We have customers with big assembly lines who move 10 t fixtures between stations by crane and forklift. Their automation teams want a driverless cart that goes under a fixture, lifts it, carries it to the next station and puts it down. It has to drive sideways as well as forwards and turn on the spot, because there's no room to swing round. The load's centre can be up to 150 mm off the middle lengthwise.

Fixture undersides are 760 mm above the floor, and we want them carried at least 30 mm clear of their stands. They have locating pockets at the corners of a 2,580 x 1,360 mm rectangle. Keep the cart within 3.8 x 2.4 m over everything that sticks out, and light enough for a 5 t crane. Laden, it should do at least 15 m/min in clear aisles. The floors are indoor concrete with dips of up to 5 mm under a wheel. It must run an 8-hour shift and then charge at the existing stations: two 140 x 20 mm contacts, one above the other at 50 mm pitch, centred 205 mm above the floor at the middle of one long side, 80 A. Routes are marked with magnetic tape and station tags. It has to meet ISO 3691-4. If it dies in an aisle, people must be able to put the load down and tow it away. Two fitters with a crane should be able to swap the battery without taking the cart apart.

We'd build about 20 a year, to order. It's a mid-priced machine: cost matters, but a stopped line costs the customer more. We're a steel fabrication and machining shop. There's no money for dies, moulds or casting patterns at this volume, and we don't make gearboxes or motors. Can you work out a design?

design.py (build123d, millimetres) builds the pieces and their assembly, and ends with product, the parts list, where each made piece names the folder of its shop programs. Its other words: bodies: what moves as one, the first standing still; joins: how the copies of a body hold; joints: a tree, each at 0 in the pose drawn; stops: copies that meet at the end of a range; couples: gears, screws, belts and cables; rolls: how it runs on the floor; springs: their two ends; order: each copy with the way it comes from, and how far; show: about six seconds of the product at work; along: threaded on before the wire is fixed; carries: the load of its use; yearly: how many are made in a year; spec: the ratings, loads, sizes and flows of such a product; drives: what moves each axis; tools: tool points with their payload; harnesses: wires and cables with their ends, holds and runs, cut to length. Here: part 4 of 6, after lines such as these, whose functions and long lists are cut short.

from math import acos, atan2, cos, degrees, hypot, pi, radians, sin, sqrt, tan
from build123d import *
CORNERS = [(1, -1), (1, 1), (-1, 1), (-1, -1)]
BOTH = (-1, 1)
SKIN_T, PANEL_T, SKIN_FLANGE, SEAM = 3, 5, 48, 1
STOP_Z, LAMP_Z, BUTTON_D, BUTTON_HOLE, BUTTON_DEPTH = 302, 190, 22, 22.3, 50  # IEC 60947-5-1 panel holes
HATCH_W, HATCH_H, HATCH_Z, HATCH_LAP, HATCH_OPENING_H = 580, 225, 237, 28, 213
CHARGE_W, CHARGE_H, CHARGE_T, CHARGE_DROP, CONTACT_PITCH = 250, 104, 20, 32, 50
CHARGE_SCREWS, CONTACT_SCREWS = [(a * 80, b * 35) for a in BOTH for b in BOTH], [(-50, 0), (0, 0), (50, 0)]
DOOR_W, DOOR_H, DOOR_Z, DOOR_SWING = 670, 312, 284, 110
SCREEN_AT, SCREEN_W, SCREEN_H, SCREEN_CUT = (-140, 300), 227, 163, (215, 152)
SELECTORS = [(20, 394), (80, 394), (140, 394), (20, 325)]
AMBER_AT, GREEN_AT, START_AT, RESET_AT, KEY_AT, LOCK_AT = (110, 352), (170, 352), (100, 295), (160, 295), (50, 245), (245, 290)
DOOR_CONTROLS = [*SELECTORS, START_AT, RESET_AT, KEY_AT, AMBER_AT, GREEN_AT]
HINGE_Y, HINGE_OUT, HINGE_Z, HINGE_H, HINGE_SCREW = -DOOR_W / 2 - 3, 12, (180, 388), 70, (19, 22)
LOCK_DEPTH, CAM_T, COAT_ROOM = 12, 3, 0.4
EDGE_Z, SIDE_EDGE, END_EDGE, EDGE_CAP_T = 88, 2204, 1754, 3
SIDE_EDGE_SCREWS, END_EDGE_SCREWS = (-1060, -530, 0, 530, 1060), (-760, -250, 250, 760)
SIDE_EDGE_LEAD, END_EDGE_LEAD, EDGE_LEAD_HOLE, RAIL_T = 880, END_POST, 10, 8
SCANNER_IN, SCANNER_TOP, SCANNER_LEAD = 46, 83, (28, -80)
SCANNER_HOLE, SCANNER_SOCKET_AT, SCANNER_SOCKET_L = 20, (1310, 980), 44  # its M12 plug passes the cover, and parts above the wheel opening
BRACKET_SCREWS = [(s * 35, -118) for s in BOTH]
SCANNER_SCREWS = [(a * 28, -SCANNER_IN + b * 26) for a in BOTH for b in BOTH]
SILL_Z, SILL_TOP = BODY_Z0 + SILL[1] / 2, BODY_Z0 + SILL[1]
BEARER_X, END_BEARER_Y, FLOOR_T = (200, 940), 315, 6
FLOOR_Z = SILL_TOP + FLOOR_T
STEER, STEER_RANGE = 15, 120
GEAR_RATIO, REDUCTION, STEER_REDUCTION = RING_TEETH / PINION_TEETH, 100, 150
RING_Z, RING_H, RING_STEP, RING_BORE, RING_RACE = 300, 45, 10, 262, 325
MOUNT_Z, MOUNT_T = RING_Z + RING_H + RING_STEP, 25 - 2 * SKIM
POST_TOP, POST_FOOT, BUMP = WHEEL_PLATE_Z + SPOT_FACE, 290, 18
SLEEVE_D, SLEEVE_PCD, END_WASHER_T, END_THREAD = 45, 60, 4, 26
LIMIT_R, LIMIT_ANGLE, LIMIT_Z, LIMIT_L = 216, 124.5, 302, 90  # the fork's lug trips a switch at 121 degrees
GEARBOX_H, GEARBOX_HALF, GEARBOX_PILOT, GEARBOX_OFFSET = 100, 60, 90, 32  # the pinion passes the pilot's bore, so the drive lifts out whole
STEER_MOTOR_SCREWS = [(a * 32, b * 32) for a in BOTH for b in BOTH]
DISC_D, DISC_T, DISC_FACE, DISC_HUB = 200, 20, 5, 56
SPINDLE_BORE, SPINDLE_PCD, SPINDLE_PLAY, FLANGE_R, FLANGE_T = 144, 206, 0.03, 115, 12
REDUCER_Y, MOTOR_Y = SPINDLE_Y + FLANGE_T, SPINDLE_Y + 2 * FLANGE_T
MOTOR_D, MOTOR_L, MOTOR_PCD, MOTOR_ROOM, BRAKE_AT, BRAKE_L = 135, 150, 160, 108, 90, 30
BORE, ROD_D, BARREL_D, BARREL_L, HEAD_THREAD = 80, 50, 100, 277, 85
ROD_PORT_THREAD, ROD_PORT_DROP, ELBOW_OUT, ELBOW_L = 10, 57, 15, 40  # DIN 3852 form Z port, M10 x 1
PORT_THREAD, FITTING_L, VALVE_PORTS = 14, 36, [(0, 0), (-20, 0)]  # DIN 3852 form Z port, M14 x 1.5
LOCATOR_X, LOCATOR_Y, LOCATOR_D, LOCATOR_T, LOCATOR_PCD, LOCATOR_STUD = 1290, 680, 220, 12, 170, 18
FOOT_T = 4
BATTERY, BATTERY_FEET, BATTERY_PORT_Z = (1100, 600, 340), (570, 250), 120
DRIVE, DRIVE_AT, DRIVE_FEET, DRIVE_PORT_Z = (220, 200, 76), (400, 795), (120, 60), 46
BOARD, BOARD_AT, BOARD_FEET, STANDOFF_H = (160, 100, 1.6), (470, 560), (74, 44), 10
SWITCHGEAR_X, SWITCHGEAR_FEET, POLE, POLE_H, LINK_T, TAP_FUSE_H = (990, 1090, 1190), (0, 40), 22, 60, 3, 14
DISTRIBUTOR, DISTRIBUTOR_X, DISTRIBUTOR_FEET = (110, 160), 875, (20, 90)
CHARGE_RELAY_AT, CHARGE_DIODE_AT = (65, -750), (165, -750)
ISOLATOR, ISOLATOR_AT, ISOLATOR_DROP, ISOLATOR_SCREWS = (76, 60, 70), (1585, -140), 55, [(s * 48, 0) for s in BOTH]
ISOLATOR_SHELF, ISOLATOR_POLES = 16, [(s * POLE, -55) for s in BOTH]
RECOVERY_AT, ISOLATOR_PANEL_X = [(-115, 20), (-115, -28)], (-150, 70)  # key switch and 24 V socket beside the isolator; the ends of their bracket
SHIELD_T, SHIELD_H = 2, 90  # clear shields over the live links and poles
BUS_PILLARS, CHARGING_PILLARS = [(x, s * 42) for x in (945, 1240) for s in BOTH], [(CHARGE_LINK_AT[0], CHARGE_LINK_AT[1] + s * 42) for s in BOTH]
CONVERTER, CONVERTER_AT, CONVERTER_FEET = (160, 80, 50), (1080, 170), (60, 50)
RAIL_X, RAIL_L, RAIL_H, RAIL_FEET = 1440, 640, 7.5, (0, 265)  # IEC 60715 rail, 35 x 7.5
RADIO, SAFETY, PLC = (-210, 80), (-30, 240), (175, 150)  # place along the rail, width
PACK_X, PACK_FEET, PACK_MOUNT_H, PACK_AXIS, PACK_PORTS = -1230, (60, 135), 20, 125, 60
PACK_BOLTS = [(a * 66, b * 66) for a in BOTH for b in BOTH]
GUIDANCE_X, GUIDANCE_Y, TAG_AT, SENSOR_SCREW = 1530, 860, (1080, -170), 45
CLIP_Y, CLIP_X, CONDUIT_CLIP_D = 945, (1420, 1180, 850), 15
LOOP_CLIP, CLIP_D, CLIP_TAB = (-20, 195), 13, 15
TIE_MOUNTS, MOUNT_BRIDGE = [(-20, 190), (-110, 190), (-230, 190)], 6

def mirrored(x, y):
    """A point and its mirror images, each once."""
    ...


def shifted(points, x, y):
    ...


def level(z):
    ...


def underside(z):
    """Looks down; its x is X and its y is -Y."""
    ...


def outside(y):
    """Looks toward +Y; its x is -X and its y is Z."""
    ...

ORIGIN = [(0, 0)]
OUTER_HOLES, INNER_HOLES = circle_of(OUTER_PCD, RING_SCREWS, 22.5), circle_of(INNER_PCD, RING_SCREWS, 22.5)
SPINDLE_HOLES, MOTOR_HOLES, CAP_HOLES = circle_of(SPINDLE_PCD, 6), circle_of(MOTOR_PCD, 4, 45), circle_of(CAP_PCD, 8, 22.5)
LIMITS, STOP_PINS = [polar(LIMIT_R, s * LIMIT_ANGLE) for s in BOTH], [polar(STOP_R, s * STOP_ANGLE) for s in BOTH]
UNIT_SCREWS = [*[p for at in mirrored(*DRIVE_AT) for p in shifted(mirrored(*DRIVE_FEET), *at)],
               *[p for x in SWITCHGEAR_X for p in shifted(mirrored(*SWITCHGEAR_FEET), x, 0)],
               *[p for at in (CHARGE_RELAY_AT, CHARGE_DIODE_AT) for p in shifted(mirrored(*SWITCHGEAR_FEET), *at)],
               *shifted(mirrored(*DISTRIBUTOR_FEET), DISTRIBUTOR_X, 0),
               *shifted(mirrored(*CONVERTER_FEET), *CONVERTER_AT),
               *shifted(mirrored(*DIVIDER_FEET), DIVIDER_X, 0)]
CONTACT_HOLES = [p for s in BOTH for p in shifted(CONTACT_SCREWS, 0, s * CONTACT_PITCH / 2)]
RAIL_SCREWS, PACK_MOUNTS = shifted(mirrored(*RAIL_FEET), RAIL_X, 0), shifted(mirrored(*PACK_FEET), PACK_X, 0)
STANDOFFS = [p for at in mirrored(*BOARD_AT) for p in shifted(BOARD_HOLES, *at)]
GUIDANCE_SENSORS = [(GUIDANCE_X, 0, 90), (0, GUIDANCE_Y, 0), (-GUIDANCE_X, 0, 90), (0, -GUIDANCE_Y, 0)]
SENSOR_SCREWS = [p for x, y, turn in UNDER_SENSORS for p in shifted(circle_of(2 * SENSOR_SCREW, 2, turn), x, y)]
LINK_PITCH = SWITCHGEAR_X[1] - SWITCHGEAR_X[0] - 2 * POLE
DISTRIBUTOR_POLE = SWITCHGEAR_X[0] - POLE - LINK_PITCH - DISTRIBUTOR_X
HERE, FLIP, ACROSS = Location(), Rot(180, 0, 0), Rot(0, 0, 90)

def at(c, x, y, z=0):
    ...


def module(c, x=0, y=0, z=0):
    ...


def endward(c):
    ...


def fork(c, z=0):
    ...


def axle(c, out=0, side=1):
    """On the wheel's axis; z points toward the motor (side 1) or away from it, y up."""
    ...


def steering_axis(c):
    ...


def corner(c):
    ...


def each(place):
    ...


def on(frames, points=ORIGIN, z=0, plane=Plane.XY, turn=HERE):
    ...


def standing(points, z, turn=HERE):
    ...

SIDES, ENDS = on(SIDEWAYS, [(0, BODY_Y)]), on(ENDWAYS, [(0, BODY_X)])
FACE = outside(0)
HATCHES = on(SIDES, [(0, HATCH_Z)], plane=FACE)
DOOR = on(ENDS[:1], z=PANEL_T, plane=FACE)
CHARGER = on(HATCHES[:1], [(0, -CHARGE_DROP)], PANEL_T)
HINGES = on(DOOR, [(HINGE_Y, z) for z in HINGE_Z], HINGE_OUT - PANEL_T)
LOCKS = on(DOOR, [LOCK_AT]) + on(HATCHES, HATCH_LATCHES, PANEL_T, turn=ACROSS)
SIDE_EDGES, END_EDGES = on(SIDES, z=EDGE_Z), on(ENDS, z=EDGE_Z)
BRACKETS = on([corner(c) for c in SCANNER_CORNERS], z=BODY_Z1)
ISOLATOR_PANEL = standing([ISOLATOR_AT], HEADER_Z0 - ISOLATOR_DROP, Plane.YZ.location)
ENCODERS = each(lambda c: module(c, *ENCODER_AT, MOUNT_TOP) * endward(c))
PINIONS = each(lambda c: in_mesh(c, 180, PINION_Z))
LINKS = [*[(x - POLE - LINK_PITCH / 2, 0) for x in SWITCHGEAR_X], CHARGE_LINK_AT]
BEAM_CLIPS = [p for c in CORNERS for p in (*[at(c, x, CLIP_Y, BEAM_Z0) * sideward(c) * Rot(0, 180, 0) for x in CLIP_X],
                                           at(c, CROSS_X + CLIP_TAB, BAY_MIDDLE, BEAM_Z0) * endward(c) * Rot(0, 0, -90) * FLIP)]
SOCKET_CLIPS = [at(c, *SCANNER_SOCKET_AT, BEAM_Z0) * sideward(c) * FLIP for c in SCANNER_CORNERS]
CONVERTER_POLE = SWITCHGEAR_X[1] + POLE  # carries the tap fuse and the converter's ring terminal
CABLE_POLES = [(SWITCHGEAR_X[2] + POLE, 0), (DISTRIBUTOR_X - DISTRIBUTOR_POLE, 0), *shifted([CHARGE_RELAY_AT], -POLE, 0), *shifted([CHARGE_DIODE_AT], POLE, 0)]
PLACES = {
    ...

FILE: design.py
    "Charging contact": on(CHARGER, mirrored(0, CONTACT_PITCH / 2), CHARGE_T - 5),
    "Contact screw": on(CHARGER, CONTACT_HOLES, CHARGE_T + 1),
    "Charging plate screw": on(CHARGER, CHARGE_SCREWS, -PANEL_T, turn=FLIP),
    "Lock housing": LOCKS,
    "Lock barrel": LOCKS,
    "Lock nut": on(LOCKS, z=-PANEL_T, turn=FLIP),
    "Lock cam": LOCKS,
    "Cam screw": on(LOCKS, z=-LOCK_DEPTH - CAM_T - 0.1, turn=FLIP),
    "Control door": on(DOOR, [(0, DOOR_Z)], -PANEL_T),
    "Fixed leaf": HINGES,
    "Door leaf": HINGES,
    "Hinge screw": on(HINGES, shifted(mirrored(0, HINGE_SCREW[1]), -HINGE_SCREW[0], 0)),
    "Leaf screw": on(HINGES, shifted(mirrored(0, HINGE_SCREW[1]), HINGE_SCREW[0], 0)),
    "Touchscreen": on(DOOR, [SCREEN_AT]),
    "Screen face": on(DOOR, [SCREEN_AT], 9),
    "Screen clamp": on(DOOR, shifted(mirrored(70, SCREEN_CUT[1] / 2 + 4.5), *SCREEN_AT), -PANEL_T),
    "Selector switch": on(DOOR, SELECTORS),
    "Start button": on(DOOR, [START_AT]),
    "Reset button": on(DOOR, [RESET_AT]),
    "Key switch": on(DOOR, [KEY_AT]),
    "Amber lamp": on(DOOR, [AMBER_AT]),
    "Green lamp": on(DOOR, [GREEN_AT]),
    "Door nut": on(DOOR, DOOR_CONTROLS, -PANEL_T, turn=FLIP),
    "Tie mount": on(DOOR, TIE_MOUNTS, -PANEL_T, turn=FLIP),
    "Stop disc": on(each(corner), [(0, STOP_Z)], plane=FACE),
    "Emergency stop button": on(each(corner), [(0, STOP_Z)], 1.5, FACE),
    "Corner lamp": on(each(corner), [(0, LAMP_Z)], plane=FACE),
    "Corner nut": on(each(corner), [(0, STOP_Z), (0, LAMP_Z)], -SKIN_T, FACE, FLIP),
    "Scanner bracket": BRACKETS,
    "Bracket screw": on(BRACKETS, BRACKET_SCREWS, SKIN_T),
    "Bracket nut": on(BRACKETS, BRACKET_SCREWS, -SKIN_T, turn=FLIP),
    "Laser scanner": on(BRACKETS, [(0, -SCANNER_IN)], SCANNER_TOP),
    "Scanner window": on(BRACKETS, [(0, -SCANNER_IN)], SCANNER_TOP - 34),
    "Scanner screw": on(BRACKETS, SCANNER_SCREWS, SCANNER_TOP + SKIN_T),
    "Grommet": on(BRACKETS, [SCANNER_LEAD], -SKIN_T),
    "Scanner socket": on(SOCKET_CLIPS, [(CONDUIT_CLIP_D / 2 + 2, 0)], -SCANNER_SOCKET_L / 2, Plane.ZY),
    "Socket clip": SOCKET_CLIPS,
    "Socket clip screw": on(SOCKET_CLIPS, [(0, CLIP_TAB)], 2),
    "Side edge rail": SIDE_EDGES,
    "End edge rail": END_EDGES,
    "Edge screw": on(SIDE_EDGES, [(x, 0) for x in SIDE_EDGE_SCREWS], RAIL_T, FACE) + on(END_EDGES, [(y, 0) for y in END_EDGE_SCREWS], RAIL_T, FACE),
    "Edge grommet": on(SIDE_EDGES, [(-SIDE_EDGE_LEAD, 0)], RAIL_T, FACE, FLIP) + on(END_EDGES, [(-END_EDGE_LEAD, 0)], RAIL_T, FACE, FLIP),
    "Side switch strip": SIDE_EDGES,
    "End switch strip": END_EDGES,
    "Side edge rubber": SIDE_EDGES,
    "End edge rubber": END_EDGES,
    "Edge cap": [frame * Plane.YZ.offset(s * (length + EDGE_CAP_T) / 2).location
                 for frames, length in ((SIDE_EDGES, SIDE_EDGE), (END_EDGES, END_EDGE)) for frame in frames for s in BOTH],

    "Battery": standing(ORIGIN, FLOOR_Z),
    "Battery screw": standing(mirrored(*BATTERY_FEET), FLOOR_Z + FOOT_T),
    "Servo drive": each(lambda c: at(c, *DRIVE_AT, FLOOR_Z) * endward(c)),
    "Contactor": standing([(x, 0) for x in SWITCHGEAR_X[:2]], FLOOR_Z),
    "Charging contactor": standing([CHARGE_RELAY_AT], FLOOR_Z),
    "Charging diode": standing([CHARGE_DIODE_AT], FLOOR_Z),
    "Isolator": ISOLATOR_PANEL,
    "Isolator screw": on(ISOLATOR_PANEL, ISOLATOR_SCREWS, FOOT_T),
    "Recovery switch": on(ISOLATOR_PANEL, RECOVERY_AT[:1]),
    "Recovery socket": on(ISOLATOR_PANEL, RECOVERY_AT[1:]),
    "Recovery nut": on(ISOLATOR_PANEL, RECOVERY_AT, -PANEL_T, turn=FLIP),
    "Main fuse": standing([(SWITCHGEAR_X[2], 0)], FLOOR_Z),
    "Distributor": standing([(DISTRIBUTOR_X, 0)], FLOOR_Z),
    "Converter": standing([CONVERTER_AT], FLOOR_Z),
    "Unit screw": standing(UNIT_SCREWS, FLOOR_Z + FOOT_T),
    "Copper link": standing(LINKS, FLOOR_Z + POLE_H),
    "Link screw": standing([p for link in LINKS for p in shifted(mirrored(LINK_PITCH / 2, 0), *link) if p[0] != CONVERTER_POLE], FLOOR_Z + POLE_H + LINK_T),
    "Tap fuse": standing([(CONVERTER_POLE, 0)], FLOOR_Z + POLE_H + LINK_T),
    "Tap bolt": standing([(CONVERTER_POLE, 0)], FLOOR_Z + POLE_H + LINK_T + TAP_FUSE_H + 1),
    "Pole screw": standing(CABLE_POLES, FLOOR_Z + POLE_H + 2) + on(ISOLATOR_PANEL, ISOLATOR_POLES, 2, outside(ISOLATOR_SHELF)),
    "Shield pillar": standing(BUS_PILLARS + CHARGING_PILLARS, FLOOR_Z),
    "Bus shield": standing(ORIGIN, FLOOR_Z + SHIELD_H),
    "Charging shield": standing(ORIGIN, FLOOR_Z + SHIELD_H),
    "Shield screw": standing(BUS_PILLARS + CHARGING_PILLARS, FLOOR_Z + SHIELD_H + SHIELD_T),
    "Mounting rail": standing([(RAIL_X, 0)], FLOOR_Z),
    "Rail screw": standing(RAIL_SCREWS, FLOOR_Z + 1),
    "Radio receiver": standing([(RAIL_X, RADIO[0])], FLOOR_Z + RAIL_H),
    "Safety controller": standing([(RAIL_X, SAFETY[0])], FLOOR_Z + RAIL_H),
    "Vehicle controller": standing([(RAIL_X, PLC[0])], FLOOR_Z + RAIL_H),
    "Standoff": standing(STANDOFFS, FLOOR_Z),
    "Corner board": each(lambda c: at(c, *BOARD_AT, FLOOR_Z + STANDOFF_H) * endward(c)),
    "Board screw": standing(STANDOFFS, FLOOR_Z + STANDOFF_H + BOARD[2]),
    "Guidance sensor": [Pos(x, y, SILL_TOP) * Rot(0, 0, turn) for x, y, turn in GUIDANCE_SENSORS],

    "Tag reader": standing([TAG_AT], SILL_TOP),
    "Sensor screw": standing(SENSOR_SCREWS, FLOOR_Z),
    "Cable clip": BEAM_CLIPS,
    "Clip screw": on(BEAM_CLIPS, [(0, CLIP_TAB)], 2),
}


def placed(name, piece):
    return [place * piece for place in PLACES[name]]


def copies(*names):
    return [f"{name}-{k + 1}" for name in names for k in range(len(PLACES[name]))]


def share(n, *names, of=4):
    """The copies that belong to corner n, or with of=2 to side n."""
    return [copy for name in names for k, copy in enumerate(copies(name)) if k * of // len(PLACES[name]) == n - 1]


def point(place):
    return [round(v, 3) for v in place.position]


def way(place, direction=(0, 0, 1)):
    return [round(v, 6) for v in (place * Pos(*direction)).position - place.position]


# ---- What each piece is
PITCH = {3: 0.5, 4: 0.7, 5: 0.8, 6: 1, 8: 1.25, 10: 1.5, 12: 1.75, PORT_THREAD: 1.5, 16: 2, 20: 2.5}
S235, S355, C45, ALLOY, BRONZE = "mild steel S235", "structural steel S355", "steel C45", "alloy steel 42CrMo4", "phosphor bronze"
FRAME_PAINT, DECK_PAINT, CREAM, GREY, BLACK = "dark grey paint", "#cfd2d9 paint", "#ebe9df paint", "#a9adb8 paint", "black paint"
TRACTION_MOTOR = "servo motor 48 V 1.5 kW 3000 rpm with encoder and spring-applied brake 8 N m"
REDUCER = "planetary reducer 100:1, size 142, 450 N m, 1,350 N m at an emergency stop, splined shaft 8 x 36 x 42"
STEERING_MOTOR = "servo motor 48 V 1 kW 3000 rpm with encoder, flange 80"
GEARBOX = "right-angle hypoid and planetary gearbox 150:1, size 120, 330 N m, 500 N m peak, splined shaft 8 x 36 x 42"
SLEWING_RING = "sealed four-point slewing bearing 262 x 408 x 55 with hardened gear, module 4, 100 teeth, two dowel holes in each ring"
HUB_BEARING = "tapered roller bearing 32932, 160 x 220 x 38"
ENCODER = "absolute multi-turn encoder, 24 V, RS-485, shaft 10 with flat"
POWER_PACK = ("hydraulic power pack 48 V 3 kW, 12 L/min, relief 100 bar, for double-acting cylinders, with starter, 4/2 valve, "
              "pressure-compensated lowering valve, 30 bar counterbalance, 40 bar relief and refill check valve on the rod side, and 7 L tank")
HOLDING_VALVE = "solenoid poppet holding valve with trim throttle and 0-10 V pressure sensor, 24 V 18 W, normally closed, flanged, 250 bar, M12 connector"
RADIO_REMOTE = "radio remote control with joystick and stop button"
BRUSH_PLATE = "charging brush plate 100 A, two contacts, SB175 connector on its back"
CAM_LOCK = "quarter-turn cam lock 22 mm with friction spring"
DOOR_HINGE = "surface hinge 70 x 54 with 110 degree stop"
SCANNER = "laser scanner 270 degrees, 24 V 4 W, two field outputs, four field-set inputs, pigtail with M12 plug"
SCREEN = "7-inch touchscreen 24 V 5 W with 7 inputs, 2 lamp outputs and its clamps"


def made(folder, material, finish, **more):
    return {"folder": folder, "material": material, "finish": finish, **more}


def standard(name):
    return {"bought": name}


def bright(name):
    return {**standard(name), "finish": "zinc steel"}


def locked(name):
    """For what turns or shakes. The studs of pistons and locators, and the cylinder heads, go in with thread lock too."""
    return standard(f"{name} with thread lock")


def bought(name, finish, grams, **more):
    return {"bought": name, "finish": finish, "grams": grams, **more}


def tapped(plane, points, size, depth, pitch=None):
    return [{"male": False, "d": size, "pitch": pitch or PITCH[size], "from": list(plane.from_local_coords((x, y, 0))),
             "to": list(plane.from_local_coords((x, y, -depth)))} for x, y in points]


def threaded(size, z0, z1, pitch=None):
    return [{"male": True, "d": size, "pitch": pitch or PITCH[size], "from": [0, 0, z0], "to": [0, 0, z1]}]


def stud_mount_threads(size, height):
    return threaded(size, 0, -FLOOR_T) + tapped(level(height), ORIGIN, size, 0.7 * height)


def panel_unit(name, finish):
    return bought(name, finish, 50, threads=threaded(BUTTON_D, 0, -16, 1))


def switchgear(name, finish):
    return bought(name, finish, 550, threads=tapped(level(POLE_H), mirrored(POLE, 0), 8, 18))


PANEL_NUT = bought("panel nut M22x1", "zinc steel", 9, threads=tapped(level(5), ORIGIN, BUTTON_D, 5, 1))
DIAMOND_PIN = bought("hardened diamond locating pin 10 x 30, head 9.85", "steel", 15)
SPLINE_WASHER = bought("shaft end washer 10.5 x 50 x 4", "zinc steel", 59)
PIECES = {
    # Frame
    "Floor": made("floor", S235, FRAME_PAINT),
    "Battery pad": made("battery_pad", S235, FRAME_PAINT),
    "Floor bearer": made("floor_bearer", S355, FRAME_PAINT),
    "End bearer": made("end_bearer", S355, FRAME_PAINT),
    "Side sill": made("side_sill", S355, FRAME_PAINT),
    "End sill": made("end_sill", S355, FRAME_PAINT),
    "Side post": made("side_post", S355, FRAME_PAINT),
    "End post": made("end_post", S355, FRAME_PAINT),
    "Side beam": made("side_beam", S355, FRAME_PAINT),
    "End beam": made("end_beam", S355, FRAME_PAINT),
    "Long beam": made("long_beam", S355, FRAME_PAINT),
    "Cross beam": made("cross_beam", S355, FRAME_PAINT),
    "Outrigger": made("outrigger", S355, FRAME_PAINT),
    "Lifting socket": made("lifting_socket", S355, FRAME_PAINT),
    "Cylinder seat": made("cylinder_seat", S355, FRAME_PAINT),
    "Diaphragm": made("diaphragm", S355, FRAME_PAINT),
    "Cross wall": made("cross_wall", S235, FRAME_PAINT),
    "Long wall": made("long_wall", S235, FRAME_PAINT),
    "Isolator bracket": made("isolator_bracket", S235, FRAME_PAINT),
    "Brush grommet": bought("rubber brush grommet for a 140 x 60 opening", "black rubber", 30, material="rubber"),
    "Floor grommet": bought("cable grommet 7 x 12 x 6", "black rubber", 1, material="rubber"),
    "Cable duct": made("cable_duct", S235, FRAME_PAINT),
    "Corner post": made("corner_post", S235, FRAME_PAINT),
    "Wheel plate": made("wheel_plate", S355, FRAME_PAINT),
    # Suspension and steering
    "Spring post": made("spring_post", ALLOY, "steel"),
    "Post screw": locked("ISO4762 M10x25"),
    "Disc spring stack": bought("disc spring stack, 10 discs 80 x 36 x 3 in series with 2 washers, 700 N/mm, free length 61", "blackened steel", 1060, material="spring steel"),
    "Rebound washer": bought("shaft end washer 10.5 x 40 x 4", "zinc steel", 37),
    "Rebound screw": locked("ISO4762 M10x25"),
    "Mounting plate": made("mounting_plate", S355, BLACK, threads=tapped(level(MOUNT_T), LIMITS, 12, MOUNT_T, 1)),
    "Post sleeve": made("post_sleeve", C45, "blackened steel"),
    "Sleeve screw": locked("ISO4762 M6x40"),
    "Post bush": bought("PTFE-lined wrapped plain bearing bush ISO 3547, 35 x 39 x 30", "zinc steel", 52),
    "Foot bush": bought("PTFE-lined wrapped plain bearing bush ISO 3547, 25 x 28 x 25", "zinc steel", 23),
    "Steering stop pin": made("steering_stop_pin", ALLOY, "steel"),
    "Limit switch": bought("inductive limit switch M12x1, 24 V, PNP, 4 mm", "nickel", 60, threads=threaded(12, 0, LIMIT_L, 1)),
    "Switch nut": standard("ISO4035 M12x1"),
    "Steering gearbox": bought(GEARBOX, "grey paint", 6500, threads=tapped(Plane.XZ.offset(GEARBOX_HALF), shifted(STEER_MOTOR_SCREWS, -GEARBOX_OFFSET, 0), 6, 12)),
    "Gearbox input": bought(GEARBOX, "steel", 250),
    "Gearbox output": bought(GEARBOX, "steel", 2600, threads=tapped(underside(1), ORIGIN, 10, END_THREAD)),
    "Gearbox screw": locked("ISO4762 M8x100"),
    "Steering motor": bought(STEERING_MOTOR, BLACK, 2600),
    "Steering rotor": bought(STEERING_MOTOR, "steel", 1000),
    "Steering motor screw": locked("ISO4762 M6x20"),
    "Steering pinion": made("steering_pinion", "case-hardening steel 16MnCr5", "steel"),
    "Pinion washer": SPLINE_WASHER,
    "Pinion screw": locked("ISO4762 M10x25"),
    "Steering encoder": bought(ENCODER, "aluminium", 280),
    "Encoder shaft": bought(ENCODER, "steel", 60),
    "Encoder screw": locked("ISO4762 M5x12"),
    "Encoder pinion": made("encoder_pinion", C45, "blackened steel"),
    "Set screw": locked("ISO4026 M5x10"),
    "Slewing race": bought(SLEWING_RING, "steel", 10500, threads=tapped(level(0), INNER_HOLES, 12, 28)),
    "Race screw": locked("ISO4762 M12x45"),
    "Race dowel": standard("ISO8734 10x30") | {"finish": "steel"},
    "Race diamond pin": DIAMOND_PIN,
    "Slewing gear": bought(SLEWING_RING, "steel", 14000, threads=tapped(underside(0), OUTER_HOLES, 12, 28)),
    "Gear screw": locked("ISO4762 M12x45"),
    "Gear dowel": standard("ISO8734 10x30") | {"finish": "steel"},
    "Gear diamond pin": DIAMOND_PIN,
    # Forks and traction
    "Fork plate": made("fork_plate", S355, BLACK),
    "Fork leg": made("fork_leg", S355, BLACK),
    "Cable bridge": made("cable_bridge", S235, "zinc steel"),
    "Bridge screw": locked("ISO4762 M6x20"),
    "Loop clip": bought("cushioned P-clip DIN 3016, 13 mm", "zinc steel", 12),
    "Loop clip screw": locked("ISO7380 M6x10"),
    "Frame clip screw": standard("ISO10642 M6x35"),
    "Frame clip nut": standard("ISO7040 M6"),
    "Spindle": made("spindle", C45, "blackened steel"),
    "Spindle cover": made("spindle_cover", S235, BLACK),
    "Spindle screw": locked("ISO4762 M10x35"),
    "Bearing cone": bought(HUB_BEARING, "steel", 2800),
    "Bearing cup": bought(HUB_BEARING, "steel", 1200),
    "Hub seal": bought("radial lip seal DIN 3760 180 x 220 x 13", "black rubber", 220, material="rubber NBR"),
    "Wheel rim": made("wheel_rim", S355, "blackened steel"),
    "Drive pin": standard("ISO8734 16x40") | {"finish": "steel"},
    "Drive disc": made("drive_disc", C45, "steel"),
    "Drive bush": bought("polyurethane coupling bush 16 x 25 x 20, 92 Shore A", "yellow plastic", 7),
    "Hub washer": SPLINE_WASHER,
    "Hub screw": locked("ISO4762 M10x25"),
    "Setting ring": made("setting_ring", S355, "steel"),
    "Tyre": bought("press-on polyurethane tyre 300 x 180 x 250 on a steel band, 5 t", "#1c1c1c plastic", 11000),
    "Traction reducer": bought(REDUCER, "blackened steel", 11000, threads=tapped(level(MOTOR_Y), MOTOR_HOLES, 8, FLANGE_T)),
    "Reducer carrier": bought(REDUCER, "steel", 4600, threads=tapped(underside(DISC_FACE + 1 - DISC_HUB), ORIGIN, 10, END_THREAD)),
    "Reducer sun": bought(REDUCER, "steel", 650),
    "Reducer screw": locked("ISO4762 M10x45"),
    "Traction motor": bought(TRACTION_MOTOR, BLACK, 5200, threads=tapped(level(MOTOR_L), CAP_HOLES, 4, 12)),
    "Traction rotor": bought(TRACTION_MOTOR, "steel", 1900),
    "Traction brake": bought(TRACTION_MOTOR, "zinc steel", 1400),
    "Traction encoder": bought(TRACTION_MOTOR, "black plastic", 120),
    "Traction motor screw": locked("ISO4762 M8x20"),
    "Motor cap": made("motor_cap", "aluminium 6061-T6", "#6c7a76 paint"),
    "Motor cap screw": locked("ISO10642 M4x16"),
    # Lift
    "Cylinder head": made("cylinder_head", C45, "blackened steel", threads=threaded(HEAD_THREAD, -5, -25, 2)),
    "Cylinder barrel": made("cylinder_barrel", S355, BLACK, threads=tapped(level(0), ORIGIN, HEAD_THREAD, 25, 2)),
    "Cylinder base": made("cylinder_base", S355, BLACK),
    "Cylinder screw": locked("ISO4762 M16x30"),
    "Rod wiper": bought("rod wiper ISO 6195 type A, 50 x 58 x 5/8", "black rubber", 5, material="rubber NBR"),
    "Rod seal": bought("rod U-seal 50 x 60 x 6.4", "blue rubber", 7, material="rubber NBR"),
    "Rod wear ring": bought("bronze-filled PTFE guide tape 14.7 x 1.5", "brown plastic", 10, material="PTFE", flexible=True),
    "Head O-ring": {"bought": "ORING 74x3.5", "material": "rubber NBR"},
    "Hose elbow": bought("swaged hose elbow DN6 with swivelling taper stud M10x1", "zinc steel", 50, threads=threaded(ROD_PORT_THREAD, 0, -8, 1)),
    "Hose fitting": bought("swaged hose fitting DN10 with swivelling taper stud M14x1.5", "zinc steel", 60, threads=threaded(PORT_THREAD, 0, -12)),
    "Holding valve": bought(HOLDING_VALVE, "zinc steel", 1600),
    "Valve O-ring": {"bought": "ORING 12x2", "material": "rubber NBR"},
    "Valve screw": locked("ISO4762 M6x55"),
    "Valve cover": made("valve_cover", S235, FRAME_PAINT),
    "Valve cover screw": locked("ISO7380 M6x10"),
    "Piston": made("piston", C45, "steel", threads=threaded(20, 4, 30)),
    "Piston seal": bought("piston seal 80 x 68 x 6.4", "blue rubber", 11, material="rubber NBR"),
    "Piston wear ring": bought("bronze-filled PTFE guide tape 9.8 x 1.5", "brown plastic", 10, material="PTFE", flexible=True),
    "Piston rod": made("piston_rod", "hardened shaft steel", "chrome", threads=tapped(underside(0), ORIGIN, 20, 36)),
    "Rod head": made("rod_head", ALLOY, "blackened steel"),
    "Rod seat": made("rod_seat", BRONZE, "bronze"),
    "Keeper sleeve": made("keeper_sleeve", S355, "zinc steel"),
    "Keeper washer": bought("disc spring washer DIN 2093 A71, 71 x 36 x 4, free height 5.6", "blackened steel", 92, material="spring steel"),
    "Keeper plate": made("keeper_plate", S355, "zinc steel"),
    "Keeper screw": locked("ISO4017 M20x110"),
    "Guide housing": made("guide_housing", S355, "blackened steel"),
    "Guide bush": bought("self-lubricating graphite-plugged bronze bush 60 x 70 x 100", "bronze", 750),
    "Housing screw": bought("low-head cap screw DIN 7984 M10x30 with thread lock", "zinc steel", 24, threads=threaded(10, 0, -30)),
    "Guide post": made("guide_post", ALLOY, "chrome"),
    "Post socket": made("post_socket", S355, "blackened steel"),
    "Socket screw": locked("ISO4762 M12x40"),
    "Stroke sensor": bought("laser distance sensor 20 to 250 mm, 24 V, 0-10 V, M8 connector", "black plastic", 90),
    "Stroke sensor screw": standard("ISO4762 M6x12"),
    "Pack mount": bought("anti-vibration mount 25 x 20, M6 stud and M6 hole", "black rubber", 25, threads=stud_mount_threads(6, PACK_MOUNT_H)),
    "Pump manifold": bought(POWER_PACK, "aluminium", 8500),
    "Pump motor": bought(POWER_PACK, BLACK, 19000),
    "Oil tank": bought(POWER_PACK, "white plastic", 7000, threads=tapped(Plane.YZ, PACK_BOLTS, 6, 12)),
    "Pack bolt": standard("ISO4762 M6x90"),
    "Pack screw": locked("ISO4762 M6x12"),
    "Flow divider": bought("spool flow divider and combiner, 4 ways, with end-of-stroke phasing and a return gallery, 12 L/min, G3/8", "aluminium", 5500),
    # Deck
    "Deck plate": made("deck_plate", S355, DECK_PAINT),
    "Side rim bar": made("side_rim_bar", S355, DECK_PAINT),
    "End rim bar": made("end_rim_bar", S355, DECK_PAINT),
    "Corner rim bar": made("corner_rim_bar", S355, DECK_PAINT),
    "Deck side tube": made("deck_side_tube", S355, DECK_PAINT),
    "Deck end tube": made("deck_end_tube", S355, DECK_PAINT),
    "Deck corner tube": made("deck_corner_tube", S355, DECK_PAINT),
    "Deck runner": made("deck_runner", S355, DECK_PAINT),
    "Deck tie": made("deck_tie", S355, DECK_PAINT),
    "Deck rib": made("deck_rib", S355, DECK_PAINT),
    "Hatch rib": made("hatch_rib", S355, DECK_PAINT),
    "Locator seat": made("locator_seat", S355, DECK_PAINT),
    "Long hatch": made("long_hatch", S355, DECK_PAINT),
    "Short hatch": made("short_hatch", S355, DECK_PAINT),
    "Hatch stiffener": made("hatch_stiffener", S355, DECK_PAINT),
    "Hatch ledge": made("hatch_ledge", S355, DECK_PAINT),
    "Hatch plug": locked("ISO4026 M12x10"),
    "Lift hatch": made("lift_hatch", S355, DECK_PAINT),
    "Lift pad": made("lift_pad", S355, DECK_PAINT),
    "Deck screw": bright("ISO10642 M8x20"),
    "Dome disc": made("locator_disc", S355, BLACK, threads=tapped(level(LOCATOR_T), ORIGIN, 12, LOCATOR_STUD)),
    "Pin disc": made("locator_disc", S355, DECK_PAINT, threads=tapped(level(LOCATOR_T), ORIGIN, 12, LOCATOR_STUD)),
    "Disc screw": bright("ISO10642 M8x30"),
    "Locating dome": made("locating_dome", ALLOY, "blackened steel", threads=threaded(12, -3, -LOCATOR_STUD)),
    "Deck pin": made("deck_pin", ALLOY, "zinc steel", threads=threaded(12, -3, -LOCATOR_STUD)),
    "Remote case": bought(RADIO_REMOTE, "black plastic", 900),
    "Remote top": bought(RADIO_REMOTE, "#f08a3c plastic", 400),
    "Remote panel": bought(RADIO_REMOTE, "light grey plastic", 120),
    "Remote guard": bought(RADIO_REMOTE, "black plastic", 200),
    "Remote joystick": bought(RADIO_REMOTE, "black plastic", 150),
    "Remote stop button": bought(RADIO_REMOTE, "#c81e28 plastic", 30),
    # Skins and what they carry
    "Side skin": made("side_skin", S235, CREAM),
    "Door skin": made("door_skin", S235, CREAM),
    "Rear skin": made("rear_skin", S235, CREAM),
    "Charging hatch": made("charging_hatch", S235, CREAM),
    "Service hatch": made("service_hatch", S235, CREAM),
    "Hatch hook": made("hatch_hook", S235, CREAM),
    "Rear hatch": made("rear_hatch", S235, CREAM),
    "Corner cover": made("corner_cover", S235, GREY),
    "Side cover": made("side_cover", S235, GREY),
    "Middle cover": made("middle_cover", S235, GREY),
    "Wheel cover": made("wheel_cover", S235, GREY),
    "Scanner cover": made("scanner_cover", S235, GREY),
    "Battery lid": made("battery_lid", S235, GREY),
    "Bay lid": made("bay_lid", S235, GREY),
    "Scanner bracket": made("scanner_bracket", S235, GREY),
    "Antenna": panel_unit("outside puck antenna 2.4 GHz, 22 mm stud with SMA socket", "black plastic"),
    "Antenna nut": PANEL_NUT,
    "Skin screw": bright("ISO7380 M5x10"),
    "Flange screw": bright("ISO7380 M6x12"),
    "Corner screw": bright("ISO7380 M5x10"),
    "Cover screw": bright("ISO7380 M6x12"),
    "Hatch screw": bright("ISO7380 M6x16"),
    "Hatch nut": standard("CLINCH M6"),
    "Lid screw": bright("ISO7380 M6x12"),
    "Lid nut": standard("CLINCH M6"),
    "Rear hatch screw": bright("ISO7380 M6x12"),
    "Rear hatch nut": standard("CLINCH M6"),
    "Charging plate": bought(BRUSH_PLATE, "#18a86b plastic", 700, threads=tapped(underside(0), CHARGE_SCREWS, 6, 17) + tapped(level(CHARGE_T - 5), CONTACT_HOLES, 4, 12)),
    "Charging contact": bought(BRUSH_PLATE, "nickel", 150),
    "Contact screw": bright("ISO10642 M4x16"),
    "Charging plate screw": standard("ISO7380 M6x20"),
    "Lock housing": bought(CAM_LOCK, BLACK, 35, threads=threaded(BUTTON_D, 0, -LOCK_DEPTH, 1)),
    "Lock barrel": bought(CAM_LOCK, BLACK, 20, threads=tapped(underside(-LOCK_DEPTH - CAM_T), ORIGIN, 6, 12)),
    "Lock nut": PANEL_NUT,
    "Lock cam": bought("cranked cam 32 mm for a quarter-turn lock", "zinc steel", 17),
    "Cam screw": locked("ISO7380 M6x10"),
    "Control door": made("control_door", S235, "#2f5784 paint"),
    "Fixed leaf": bought(DOOR_HINGE, BLACK, 120),
    "Door leaf": bought(DOOR_HINGE, BLACK, 80),
    "Hinge screw": locked("ISO10642 M5x20"),
    "Leaf screw": locked("ISO10642 M5x12"),
    "Touchscreen": bought(SCREEN, "black plastic", 750),
    "Screen face": bought(SCREEN, "#c9c6c0 plastic", 100),
    "Screen clamp": bought(SCREEN, "zinc steel", 10),
    "Selector switch": panel_unit("selector switch 22 mm, 24 V 2 A", "black plastic"),
    "Start button": panel_unit("push button 22 mm, green, 24 V 2 A", "#2aa88a plastic"),
    "Reset button": panel_unit("push button 22 mm, 24 V 2 A", "chrome"),
    "Key switch": panel_unit("key switch 22 mm, 2 NO, 24 V 2 A", "chrome"),
    "Amber lamp": panel_unit("LED lamp 22 mm, amber, 24 V 0.5 W", "#ffb030 plastic"),
    "Green lamp": panel_unit("LED lamp 22 mm, green, 24 V 0.5 W", "#20e090 plastic"),
    "Door nut": PANEL_NUT,
    "Tie mount": bought("adhesive cable tie mount 28 x 28", "white plastic", 2),
    "Stop disc": bought("yellow legend disc for a 22 mm stop button", "#f5d020 plastic", 6),
    "Emergency stop button": panel_unit("emergency stop button 22 mm, 2 NC (terminals 1-2 and 3-4), 24 V 3 A", "#d02030 plastic"),
    "Corner lamp": panel_unit("LED dome lamp 22 mm, white, 24 V 2 W", "white plastic"),
    "Corner nut": PANEL_NUT,
    "Bracket screw": bright("ISO7380 M5x10"),
    "Bracket nut": standard("CLINCH M5"),
    "Laser scanner": bought(SCANNER, "#e4e2dc plastic", 220, threads=tapped(level(0), shifted(SCANNER_SCREWS, 0, SCANNER_IN), 5, 10)),
    "Scanner window": bought(SCANNER, "#0c3440 plastic", 80),
    "Scanner screw": bright("ISO7380 M5x10"),
    "Grommet": bought("slit cable grommet 7 x 20 x 3", "black rubber", 2, material="rubber"),
    "Scanner socket": bought("M12 cable socket, 8 poles", "black plastic", 20),
    "Socket clip": bought("cushioned P-clip DIN 3016, 15 mm", "zinc steel", 13),
    "Socket clip screw": bright("ISO7380 M6x10"),
    "Side edge rail": made("side_edge_rail", "aluminium 6063-T6", "aluminium"),
    "Side edge rubber": made("side_edge_rubber", "rubber EPDM", "#34363e rubber"),
    "Side switch strip": bought("safety edge switch strip, 2.2 m, with 8k2 end resistor", "black rubber", 300),
    "End edge rail": made("end_edge_rail", "aluminium 6063-T6", "aluminium"),
    "End edge rubber": made("end_edge_rubber", "rubber EPDM", "#34363e rubber"),
    "End switch strip": bought("safety edge switch strip, 1.75 m, with 8k2 end resistor", "black rubber", 240),
    "Edge grommet": bought("rubber sleeve grommet 7 x 10.5 x 54", "black rubber", 3, material="rubber"),
    "Edge screw": standard("ISO10642 M5x20"),
    "Edge cap": made("edge_cap", "rubber EPDM", "black rubber"),
    # Electrics
    "Battery": bought("LiFePO4 battery 51.2 V 400 Ah in a steel case with lifting eyes, with BMS protection, thermistors, charging contactor output with enable loop and drop-out under 2 A, 250 A output fuse and 100 A charging fuse", "#2c4a78 paint", 280000),
    "Battery screw": locked("ISO4762 M10x25"),
    "Servo drive": bought("dual servo drive 48 V, 2 x 40 A, 2 x 100 A peak, CANopen, brake output from its 24 V with release input, "
                          "two-channel inputs for safe torque off and safely limited speed, two safe speed monitor outputs", "aluminium", 3800),
    "Contactor": switchgear("DC contactor 80 V 250 A with precharge and mirror contact, 24 V 4 W coil with suppressor", "black plastic"),
    "Charging contactor": switchgear("DC contactor 80 V 150 A, 48 V 4 W coil for 40 to 60 V with suppressor, fused sense lead on its outer pole", "black plastic"),
    "Charging diode": switchgear("MOSFET ideal diode module 100 V 150 A, 0.6 milliohm, insulated base, with 0 V lead", "aluminium"),
    "Isolator": bought("lockable panel-mounted battery isolator switch 80 V 300 A with terminal boots", "#c81e28 plastic", 600,
                       threads=tapped(outside(ISOLATOR_SHELF), ISOLATOR_POLES, 8, 18)),
    "Isolator screw": locked("ISO7380 M5x10"),
    "Recovery switch": panel_unit("key switch 22 mm, changeover with centre off: release brakes (1-2), lower deck (1-3, springs back), 24 V 2 A", "chrome"),
    "Recovery socket": panel_unit("keyed two-pole panel socket 22 mm for an outside 24 V battery, with 10 A fuse and cap", "black plastic"),
    "Recovery nut": PANEL_NUT,
    "Main fuse": switchgear("fuse holder with fuse 80 V 200 A", "grey plastic"),
    "Distributor": bought("two-pole DC distributor with fuses 4 x 60 A and 80 A", "grey plastic", 1300, threads=tapped(level(POLE_H), mirrored(DISTRIBUTOR_POLE, 0), 8, 18)),
    "Converter": bought("DC converter 48 V to 24 V 15 A with 10 A input fuse and enable input", "aluminium", 900),
    "Unit screw": standard("ISO4762 M6x12"),
    "Copper link": made("copper_link", "copper", "tin"),
    "Link screw": standard("ISO4762 M8x16"),
    "Tap fuse": bought("stud fuse 80 V 30 A, M8", "white plastic", 25),
    "Tap bolt": bought("insulating bolt M8x30 for a stud fuse", "black plastic", 16, threads=threaded(8, -8, -30)),
    "Pole screw": standard("ISO4762 M8x16"),
    "Shield pillar": bought("insulating pillar 16 x 90, M6 stud and M6 hole", "black plastic", 30, threads=stud_mount_threads(6, SHIELD_H)),
    "Bus shield": made("bus_shield", "PC V0", "clear plastic"),
    "Charging shield": made("charging_shield", "PC V0", "clear plastic"),
    "Shield screw": bright("ISO7380 M6x12"),
    "Mounting rail": bought("DIN rail 35 x 7.5, 640 long", "zinc steel", 230),
    "Rail screw": bright("ISO7380 M6x10"),
    "Radio receiver": bought("radio remote receiver and Wi-Fi client, 24 V 5 W, CANopen, two stop contacts, SMA connector for the external antenna", "#f08a3c plastic", 450),
    "Safety controller": bought("two-channel safety controller with test pulses, contactor monitoring, 24 V outlets fused at 3 A, "
                                "a second, diode-coupled supply input, a relay contact, CAN hub and sounder, 24 V 10 W", "#f5d020 plastic", 1100),
    "Vehicle controller": bought("programmable vehicle controller, 24 V 12 W, CANopen, RS-485", "dark grey plastic", 800),
    "Standoff": bought("male-female standoff M3 x 10", "brass", 2, threads=stud_mount_threads(3, STANDOFF_H)),
    "Corner board": made("corner_board", "FR4", "green"),
    "Board screw": standard("ISO4762 M3x6"),
    "Guidance sensor": bought("magnetic tape guidance sensor, 24 V 1 W, CANopen", "black plastic", 350, threads=tapped(level(0), mirrored(SENSOR_SCREW, 0), 6, 16)),
    "Tag reader": bought("RFID station tag reader, 24 V 2 W, RS-485", "black plastic", 450, threads=tapped(level(0), mirrored(SENSOR_SCREW, 0), 6, 16)),
    "Sensor screw": locked("ISO4762 M6x20"),
    "Cable clip": bought("cushioned P-clip DIN 3016, 15 mm", "zinc steel", 13),
    "Clip screw": bright("ISO7380 M6x10"),
}

# ---- What moves, and what joins
NUMBERED = list(enumerate(CORNERS, 1))
DECK_WELDMENT = ["Deck plate", "Deck runner", "Deck tie", "Deck rib", "Hatch rib", "Deck side tube", "Deck end tube", "Deck corner tube",
                 "Locator seat", "Lift pad", "Hatch ledge", "Side rim bar", "End rim bar", "Corner rim bar"]
REMOTE_PARTS = ["Remote case", "Remote top", "Remote panel", "Remote guard", "Remote joystick", "Remote stop button"]
DOOR_UNITS = ["Selector switch", "Start button", "Reset button", "Key switch", "Amber lamp", "Green lamp"]
RAIL_UNITS = ["Radio receiver", "Safety controller", "Vehicle controller"]
KEEPERS = ["Keeper sleeve", "Keeper washer", "Keeper plate", "Keeper screw"]
STIFFENERS = {"Short hatch-1": copies("Hatch stiffener")[:2], "Long hatch-1": copies("Hatch stiffener")[2:]}
CLINCHED = {"Side skin": "Hatch nut", "Scanner cover": "Bracket nut"}
SIDE_HATCHES = copies("Charging hatch", "Service hatch")
ABOVE, BELOW = [0, 0, 1], [0, 0, -1]


def side_of(c):
    return 1 if c[1] < 0 else 2


def end_of(c):
    return 1 if c[0] > 0 else 2


def module_bodies(n):
    return {
        f"carrier {n}": share(n, "Mounting plate", "Post sleeve", "Sleeve screw", "Post bush", "Foot bush", "Steering stop pin", "Limit switch",
                              "Switch nut", "Steering gearbox", "Gearbox screw", "Steering motor", "Steering motor screw", "Steering encoder",
                              "Encoder screw", "Slewing race", "Race screw", "Race dowel", "Race diamond pin"),
        f"fork {n}": share(n, "Fork plate", "Fork leg", "Slewing gear", "Gear screw", "Gear dowel", "Gear diamond pin", "Cable bridge", "Bridge screw",
                           "Loop clip screw", "Spindle", "Setting ring", "Spindle cover", "Spindle screw", "Bearing cone", "Traction reducer", "Reducer screw", "Traction motor",
                           "Traction brake", "Traction encoder", "Traction motor screw", "Motor cap", "Motor cap screw") + [f"Loop clip-{2 * n - 1}"],
        f"wheel {n}": share(n, "Wheel rim", "Drive pin", "Drive disc", "Drive bush", "Hub washer", "Hub screw", "Tyre", "Bearing cup", "Hub seal",
                            "Reducer carrier"),
        f"traction rotor {n}": share(n, "Traction rotor", "Reducer sun"),
        f"pinion {n}": share(n, "Steering pinion", "Gearbox output", "Pinion washer", "Pinion screw"),
        f"steering rotor {n}": share(n, "Steering rotor", "Gearbox input"),
        f"encoder {n}": share(n, "Encoder pinion", "Encoder shaft", "Set screw"),
    }


def hinge(name, on_body, moves, place, axis=None, **more):
    return {"name": name, "type": "hinge", "on": on_body, "moves": moves, "at": point(place), "axis": axis or way(place), **more}


def module_joints(n, c):
    carrier, forward = f"carrier {n}", way(fork(c), (0, 1, 0))
    return [
        {"name": f"suspension {n}", "type": "slide", "on": "frame", "moves": carrier, "at": point(module(c, z=MOUNT_Z)), "axis": ABOVE, "range": [0, BUMP]},
        hinge(f"steer {n}", carrier, f"fork {n}", fork(c, RING_Z + RING_H / 2), range=[-STEER_RANGE - STEER, STEER_RANGE - STEER]),
        hinge(f"wheel {n}", f"fork {n}", f"wheel {n}", axle(c), forward),
        hinge(f"traction rotor {n}", f"fork {n}", f"traction rotor {n}", axle(c, MOTOR_Y), forward),
        hinge(f"pinion {n}", carrier, f"pinion {n}", PINIONS[n - 1]),
        hinge(f"steering rotor {n}", carrier, f"steering rotor {n}", steering_axis(c)),
        hinge(f"encoder {n}", carrier, f"encoder {n}", ENCODERS[n - 1]),
    ]


def module_couples(n):
    return [
        {"follows": f"traction rotor {n}", "drive": f"wheel {n}", "ratio": REDUCTION, "between": share(n, "Reducer sun", "Reducer carrier"), "unit": True},
        {"follows": f"pinion {n}", "drive": f"steer {n}", "ratio": -GEAR_RATIO, "between": share(n, "Steering pinion", "Slewing gear")},
        {"follows": f"steering rotor {n}", "drive": f"pinion {n}", "ratio": STEER_REDUCTION, "between": share(n, "Gearbox input", "Gearbox output"), "unit": True},
        {"follows": f"encoder {n}", "drive": f"steer {n}", "ratio": -GEAR_RATIO, "between": share(n, "Encoder pinion", "Slewing gear")},
    ]


def join(how, copy, *others):
    return [[copy, other, how] for other in others]


def corner_joins(n, c):
    """Welds are MAG fillet and flare welds."""
    s, e = side_of(c), end_of(c)
    side_beam, end_beam, long_beam = f"Side beam-{s}", f"End beam-{e}", f"Long beam-{s}"
    side_tube, runner, (inner_rib, outer_rib) = f"Deck side tube-{s}", f"Deck runner-{s}", share(n, "Hatch rib")
    return [
        *join("weld", f"End bearer-{n}", f"Floor bearer-{2 * e}", f"End sill-{e}", "Floor-1"),
        *join("weld", f"Corner post-{n}", side_beam, end_beam, f"End sill-{e}"),
        *join("weld", long_beam, end_beam, f"Cross beam-{e}"),
        *join("weld", f"Outrigger-{n}", side_beam, long_beam),
        *join("weld", f"Cylinder seat-{n}", side_beam, long_beam, f"Outrigger-{n}", f"Diaphragm-{n}"),
        *join("weld", f"Diaphragm-{n}", side_beam, long_beam),
        *join("weld", f"Cross wall-{n}", "Floor-1", f"Diaphragm-{n}"),
        *join("weld", f"Long wall-{n}", "Floor-1", long_beam),
        *join("weld", f"Wheel plate-{n}", side_beam, long_beam, end_beam),
        *join("weld", f"Fork plate-{n}", *share(n, "Fork leg")),
        *join("weld", f"Cylinder barrel-{n}", f"Cylinder base-{n}"),
        *join("weld", f"Deck corner tube-{n}", side_tube, f"Deck end tube-{e}"),
        *join("weld", runner, f"Deck end tube-{e}", f"Deck rib-{n}", inner_rib, outer_rib, *share(e, "Deck tie", of=2)),
        *join("weld", side_tube, f"Deck rib-{n}", inner_rib, outer_rib),
        *join("weld", f"Lift pad-{n}", inner_rib, outer_rib, runner, side_tube),
        *join("press", f"Mounting plate-{n}", *share(n, "Steering stop pin")),
        *[[*pair, "press"] for bush in ("Post bush", "Foot bush") for pair in zip(share(n, "Post sleeve"), share(n, bush))],
        *join("press", *share(n, "Slewing race", "Race dowel", "Race diamond pin")),
        *join("press", *share(n, "Slewing gear", "Gear dowel", "Gear diamond pin")),
        *join("press", f"Wheel rim-{n}", *share(n, "Drive pin", "Tyre", "Bearing cup", "Hub seal")),
        *join("press", *share(n, "Drive disc", "Drive bush")),
        *join("press", *share(n, "Guide housing", "Guide bush")),
        *join("press", *share(n, "Post socket", "Guide post")),
    ]


EDGES = [(kind, k) for kind in ("Side", "End") for k in (1, 2)]


def wall_joins(index, kind, k):
    uprights = share(k, f"{kind} post", of=2)
    return [*join("weld", f"{kind} sill-{k}", *uprights), *join("weld", f"{kind} beam-{k}", *uprights), [f"Edge grommet-{index}", f"{kind} sill-{k}", "press"],
            *join("glue", f"{kind} edge rail-{k}", f"{kind} switch strip-{k}"), *join("glue", f"{kind} edge rubber-{k}", *share(index, "Edge cap"))]


JOINS = [
    *[j for n, c in NUMBERED for j in corner_joins(n, c)],
    *[j for index, edge in enumerate(EDGES, 1) for j in wall_joins(index, *edge)],
    *[j for bearer in copies("Floor bearer") for j in join("weld", bearer, "Floor-1", *copies("Side sill"))],
    *[j for k in (1, 2) for j in join("weld", f"Side beam-{k}", *share(k, "Lifting socket", of=2))],
    *join("weld", "Floor-1", *copies("Cable duct", "Battery pad")),
    *join("weld", *copies(*[name for name in DECK_WELDMENT if name not in ("Lift pad", "Deck tie", "Hatch ledge")])),
    *[[*pair, "weld"] for pair in zip(copies("Deck runner"), copies("Hatch ledge"))],
    *[[hatch, stiffener, "weld"] for hatch, stiffeners in STIFFENERS.items() for stiffener in stiffeners],
    *[j for k in (1, 2) for sheet, nut in CLINCHED.items() for j in join("press", f"{sheet}-{k}", *share(k, nut, of=2))],
    *join("press", *copies("Middle cover", "Lid nut")),
    *join("press", *copies("Rear skin", "Rear hatch nut")),
    *[j for k, hatch in enumerate(SIDE_HATCHES, 1) for j in join("weld", hatch, *share(k, "Hatch hook", of=2))],
    ["Isolator bracket-1", "End beam-1", "weld"],
    *[[*share(k, "Socket clip", "Scanner socket", of=2), "clamp"] for k in (1, 2)],
    *[[unit, "Mounting rail-1", "snap"] for unit in copies(*RAIL_UNITS)],
    *join("glue", *copies("Control door", "Tie mount")),
    ["Remote case-1", "Deck plate-1", "rests"],
]


# ---- Order of assembly
def put(names, direction=ABOVE, travel=600, **more):
    return {"put": [names] if isinstance(names, str) else names, "from": direction, "travel": travel, **more}


def group(name, *steps):
    return {"group": name, "steps": list(steps)}


def opposite(direction):
    return [-v for v in direction]


def frame_steps():
    return [
        *[put(copies(name)) for name in ("Floor bearer", "Side sill", "End bearer", "End sill", "Floor", "Cable duct", "Side post", "End post",
                                         "Cross wall", "Long wall", "Side beam", "End beam")],
        put("Isolator bracket-1", BELOW, 100), put(copies("Battery pad"), BELOW),
        *[put(share(k, "Lifting socket", of=2), way(SIDES[k - 1], (0, 1, 0)), 150) for k in (1, 2)],
        *[put(f"Corner post-{n}", way(corner(c), (0, 1, 0)), 200) for n, c in NUMBERED],
        *[put(copies(name)) for name in ("Long beam", "Cross beam", "Outrigger", "Diaphragm", "Cylinder seat", "Wheel plate")],
        *[put(share(n, "Brush grommet"), [c[0], 0, 0], 100) for n, c in NUMBERED], put(copies("Floor grommet"), ABOVE, 100),
    ]


def module_steps(n, c):
    def add(direction, *names):
        return put(share(n, *names), direction, 400)

    out, motor = way(axle(c)), way(steering_axis(c))
    sides = [(2 * n - 1, out), (2 * n, opposite(out))]
    return [
        group(f"coupling {n}", add(out, "Drive disc"), add(out, "Drive bush")),
        group(f"wheel {n}", add(out, "Wheel rim"), add(opposite(out), "Drive pin"), add(out, "Tyre"), put(f"@coupling {n}", out),
              *[put([f"Bearing cup-{k}", f"Bearing cone-{k}"], side) for k, side in sides], *[put(f"Hub seal-{k}", side) for k, side in sides]),
        group(f"carrier {n}", add(ABOVE, "Mounting plate"), add(BELOW, "Steering stop pin"),
              add(ABOVE, "Post sleeve"), add(BELOW, "Sleeve screw"), add(ABOVE, "Post bush"), add(BELOW, "Foot bush"),
              add(ABOVE, "Steering encoder", "Encoder shaft"), add(ABOVE, "Encoder screw"), add(BELOW, "Encoder pinion"),
              put(f"Set screw-{n}", way(PLACES["Set screw"][n - 1]), 20), add(ABOVE, "Limit switch"), add(ABOVE, "Switch nut")),
        group(f"steering drive {n}", add(ABOVE, "Steering gearbox", "Gearbox input", "Gearbox output"),
              add(motor, "Steering motor", "Steering rotor"), add(motor, "Steering motor screw"),
              add(BELOW, "Steering pinion"), add(BELOW, "Pinion washer"), add(BELOW, "Pinion screw")),
        group(f"ring {n}", add(ABOVE, "Slewing gear", "Slewing race"), add(ABOVE, "Race dowel", "Race diamond pin"), add(BELOW, "Gear dowel", "Gear diamond pin")),
        group(f"module {n}", add(ABOVE, "Fork plate"), add(BELOW, "Fork leg"), put(f"@ring {n}"), add(BELOW, "Gear screw"),
              add(ABOVE, "Cable bridge"), add(ABOVE, "Bridge screw"),
              put(f"@wheel {n}", BELOW), *[put(f"{name}-{k}", side) for name in ("Setting ring", "Spindle") for k, side in sides],
              add(out, "Traction reducer", "Reducer carrier", "Reducer sun"), add(out, "Reducer screw"),
              *[add(opposite(out), name) for name in ("Hub washer", "Hub screw", "Spindle cover", "Spindle screw")],
              add(out, "Traction motor", "Traction rotor", "Traction brake", "Traction encoder"), add(out, "Traction motor screw"),
              add(out, "Motor cap"), add(out, "Motor cap screw"), put(f"@carrier {n}"), add(ABOVE, "Race screw"),
              put(f"@steering drive {n}"), add(ABOVE, "Gearbox screw"), add(ABOVE, "Disc spring stack"), add(ABOVE, "Spring post")),
        # The posts stand in their sleeves while they are screwed to the frame, so the four run in line.
        put(f"@module {n}", BELOW), add(ABOVE, "Post screw"), add(BELOW, "Rebound washer"), add(BELOW, "Rebound screw"),
    ]


def loop_steps(n, c):
    """The two clips are opened round the traction cable and screwed from above, through the wheel plate."""
    inward = [[0, 0, -12], [0, -c[1] * (LOOP_CLIP[1] - 60), 0], [0, 0, 200]]
    return [put(f"Loop clip-{2 * n - 1}"), {"put": [f"Loop clip-{2 * n}"], "path": inward},
            put(share(n, "Loop clip screw", "Frame clip screw")), {"put": [f"Frame clip nut-{n}"], "path": inward}]


def cylinder_steps(n, c):
    def add(direction, *names):
        return put(share(n, *names), direction)

    def sprung_in(*names):  # only the wear rings are split; seals are stretched or folded into their grooves
        return {"put": share(n, *names), "in_place": "opened"}

    return [
        group(f"rod {n}", add(ABOVE, "Piston"), sprung_in("Piston seal", "Piston wear ring"), add(ABOVE, "Piston rod")),
        group(f"head {n}", add(ABOVE, "Cylinder head"), sprung_in("Rod wiper", "Rod seal", "Rod wear ring", "Head O-ring")),
        group(f"cylinder {n}", add(ABOVE, "Cylinder base"), add(ABOVE, "Cylinder barrel"), put(f"@rod {n}"), put(f"@head {n}"),
              add(way(PLACES["Hose elbow"][n - 1]), "Hose elbow")),
        group(f"guide {n}", add(ABOVE, "Guide housing"), add(ABOVE, "Guide bush")),
        put(f"@guide {n}"), add(ABOVE, "Housing screw"),
        put(f"@cylinder {n}"), add(ABOVE, "Cylinder screw"),
        put(f"Hose fitting-{n}", way(PLACES["Hose fitting"][n - 1]), 100),
        group(f"valve {n}", add(ABOVE, "Holding valve"), add(ABOVE, "Valve O-ring")), put(f"@valve {n}", BELOW), add(BELOW, "Valve screw"),
    ]


def lock_steps(k):
    out = way(LOCKS[k - 1])
    return [put([f"Lock housing-{k}", f"Lock barrel-{k}"], out, 80), *[put(f"{name}-{k}", opposite(out), 80) for name in ("Lock nut", "Lock cam", "Cam screw")]]


def side_hatch_steps(k, *fittings):
    """The hatch is hung on its hooks and swung shut; its cams go on from inside."""
    out, locks = way(HATCHES[k - 1]), (2 * k, 2 * k + 1)
    swing = {"at": point(HATCHES[k - 1] * Pos(0, -HATCH_H / 2)), "axis": way(HATCHES[k - 1], (1, 0, 0)), "angle": 5}
    return [group(f"side hatch {k}", put(SIDE_HATCHES[k - 1]), put(share(k, "Hatch hook", of=2), opposite(out), 80), *fittings,
                  *[step for lock in locks for step in lock_steps(lock)[:2]]),
            {"put": [f"@side hatch {k}"], "turn": swing, "path": [[0, 0, 10], [120 * v for v in out]]},
            *[{"put": [f"{name}-{lock}" for lock in locks], "path": [[-140 * v for v in out], [0, 0, 400]]} for name in ("Lock cam", "Cam screw")],
            put(facing("Hatch screw", out), out, 100)]


def facing(name, direction):
    """The copies of a screw whose heads look that way."""
    return [copy for copy, place in zip(copies(name), PLACES[name]) if Vector(way(place)).dot(Vector(direction)) > 0.99]


def wall_steps(index, skin, frame):
    (kind, k), out, along = EDGES[index - 1], way(frame, (0, 1, 0)), way(frame, (1, 0, 0))
    return [put(skin, out, 200), put(facing("Skin screw", out), out, 100), put(f"{kind} edge rail-{k}", out, 100),
            put([*facing("Edge screw", out), f"Edge grommet-{index}"], out, 100), put(f"{kind} switch strip-{k}", out, 100),
            put(f"{kind} edge rubber-{k}", along, 3000), *[put(cap, direction, 700) for cap, direction in zip(share(index, "Edge cap"), (opposite(along), along))]]


def corner_steps(n, c):
    out = way(corner(c), (0, 1, 0))
    return [group(f"corner {n}", *[put(f"{name}-{n}", out, 100) for name in ("Corner cover", "Stop disc", "Emergency stop button", "Corner lamp")],
                  put(share(n, "Corner nut"), opposite(out), 100)), put(f"@corner {n}", out, 200)]


NEAR, FAR, FRONT, BACK = [0, -1, 0], [0, 1, 0], [1, 0, 0], [-1, 0, 0]
ORDER = [
    *frame_steps(),
    *[step for k in (1, 2) for step in (
        group(f"socket {k}", put(f"Socket clip-{k}"), put(f"Scanner socket-{k}", FRONT, 60)), put(f"@socket {k}", BELOW))],
    put(copies("Socket clip screw"), BELOW),
    *[step for n, c in NUMBERED for step in module_steps(n, c) + cylinder_steps(n, c)],
    *[{"put": share(n, name), "path": [[0, 0, -40], [0, 500 * c[1], 0]]} for n, c in NUMBERED for name in ("Cable clip", "Clip screw")],
    put(copies("Guidance sensor", "Tag reader", "Stroke sensor"), BELOW), put(copies("Sensor screw")), put(copies("Stroke sensor screw"), BELOW),
    # The power pack comes from its maker with these bolts in
    group("power pack", put(copies("Pump manifold", "Pump motor", "Oil tank")), put(copies("Pack bolt"), FRONT)),
    put(copies("Pack mount")), put("@power pack"), put(copies("Pack screw")),
    put(copies("Flow divider", "Servo drive", "Contactor", "Charging contactor", "Charging diode", "Main fuse", "Distributor", "Converter", "Mounting rail",
               "Standoff", "Shield pillar")),
    *[step for n, c in NUMBERED for step in loop_steps(n, c)],
    put(copies("Isolator", "Recovery switch", "Recovery socket"), FRONT, 200), put(copies("Isolator screw"), FRONT, 200), put(copies("Recovery nut"), BACK, 80),
    put(copies("Unit screw", "Rail screw", "Corner board", "Copper link")), put(copies("Board screw", "Link screw", "Tap fuse", *RAIL_UNITS)),
    put("Battery-1"), put(copies("Battery screw", "Pole screw", "Tap bolt")), put(copies("Valve cover"), BELOW), put(copies("Valve cover screw"), BELOW),
    *[step for n, c in NUMBERED for step in corner_steps(n, c)],
    *[put(facing("Corner screw", out), out, 100) for out in (NEAR, FAR, FRONT, BACK)],
    *[group(f"skin {k}", put(f"Side skin-{k}"), put(share(k, "Hatch nut", of=2), inward, 80)) for k, inward in ((1, FAR), (2, NEAR))],
    group("rear skin", put("Rear skin-1"), put("Antenna-1", BACK, 80), put(copies("Antenna nut", "Rear hatch nut"), FRONT, 80)),
    *[step for index, wall in enumerate(zip(("@skin 1", "@skin 2", "Door skin-1", "@rear skin"), SIDES + ENDS), 1) for step in wall_steps(index, *wall)],
    put(copies("Flange screw")),
    *side_hatch_steps(1, put(copies("Charging plate", "Charging contact"), NEAR, 80), put(copies("Contact screw"), NEAR, 80),
                      put(copies("Charging plate screw"), FAR, 80)),
    *side_hatch_steps(2), put("Rear hatch-1", BACK, 100), put(copies("Rear hatch screw"), BACK, 100),
    put(copies("Bus shield", "Charging shield")), put(copies("Shield screw")),
    group("door", put("Control door-1"), put(copies("Touchscreen", "Screen face"), FRONT, 80), put(copies("Screen clamp"), BACK, 80),
          put(copies(*DOOR_UNITS), FRONT, 100), put(copies("Door nut", "Tie mount"), BACK, 80), *lock_steps(1)),
    {"put": ["@door"], "path": [[0, -15, 0], [150, 0, 0]]},
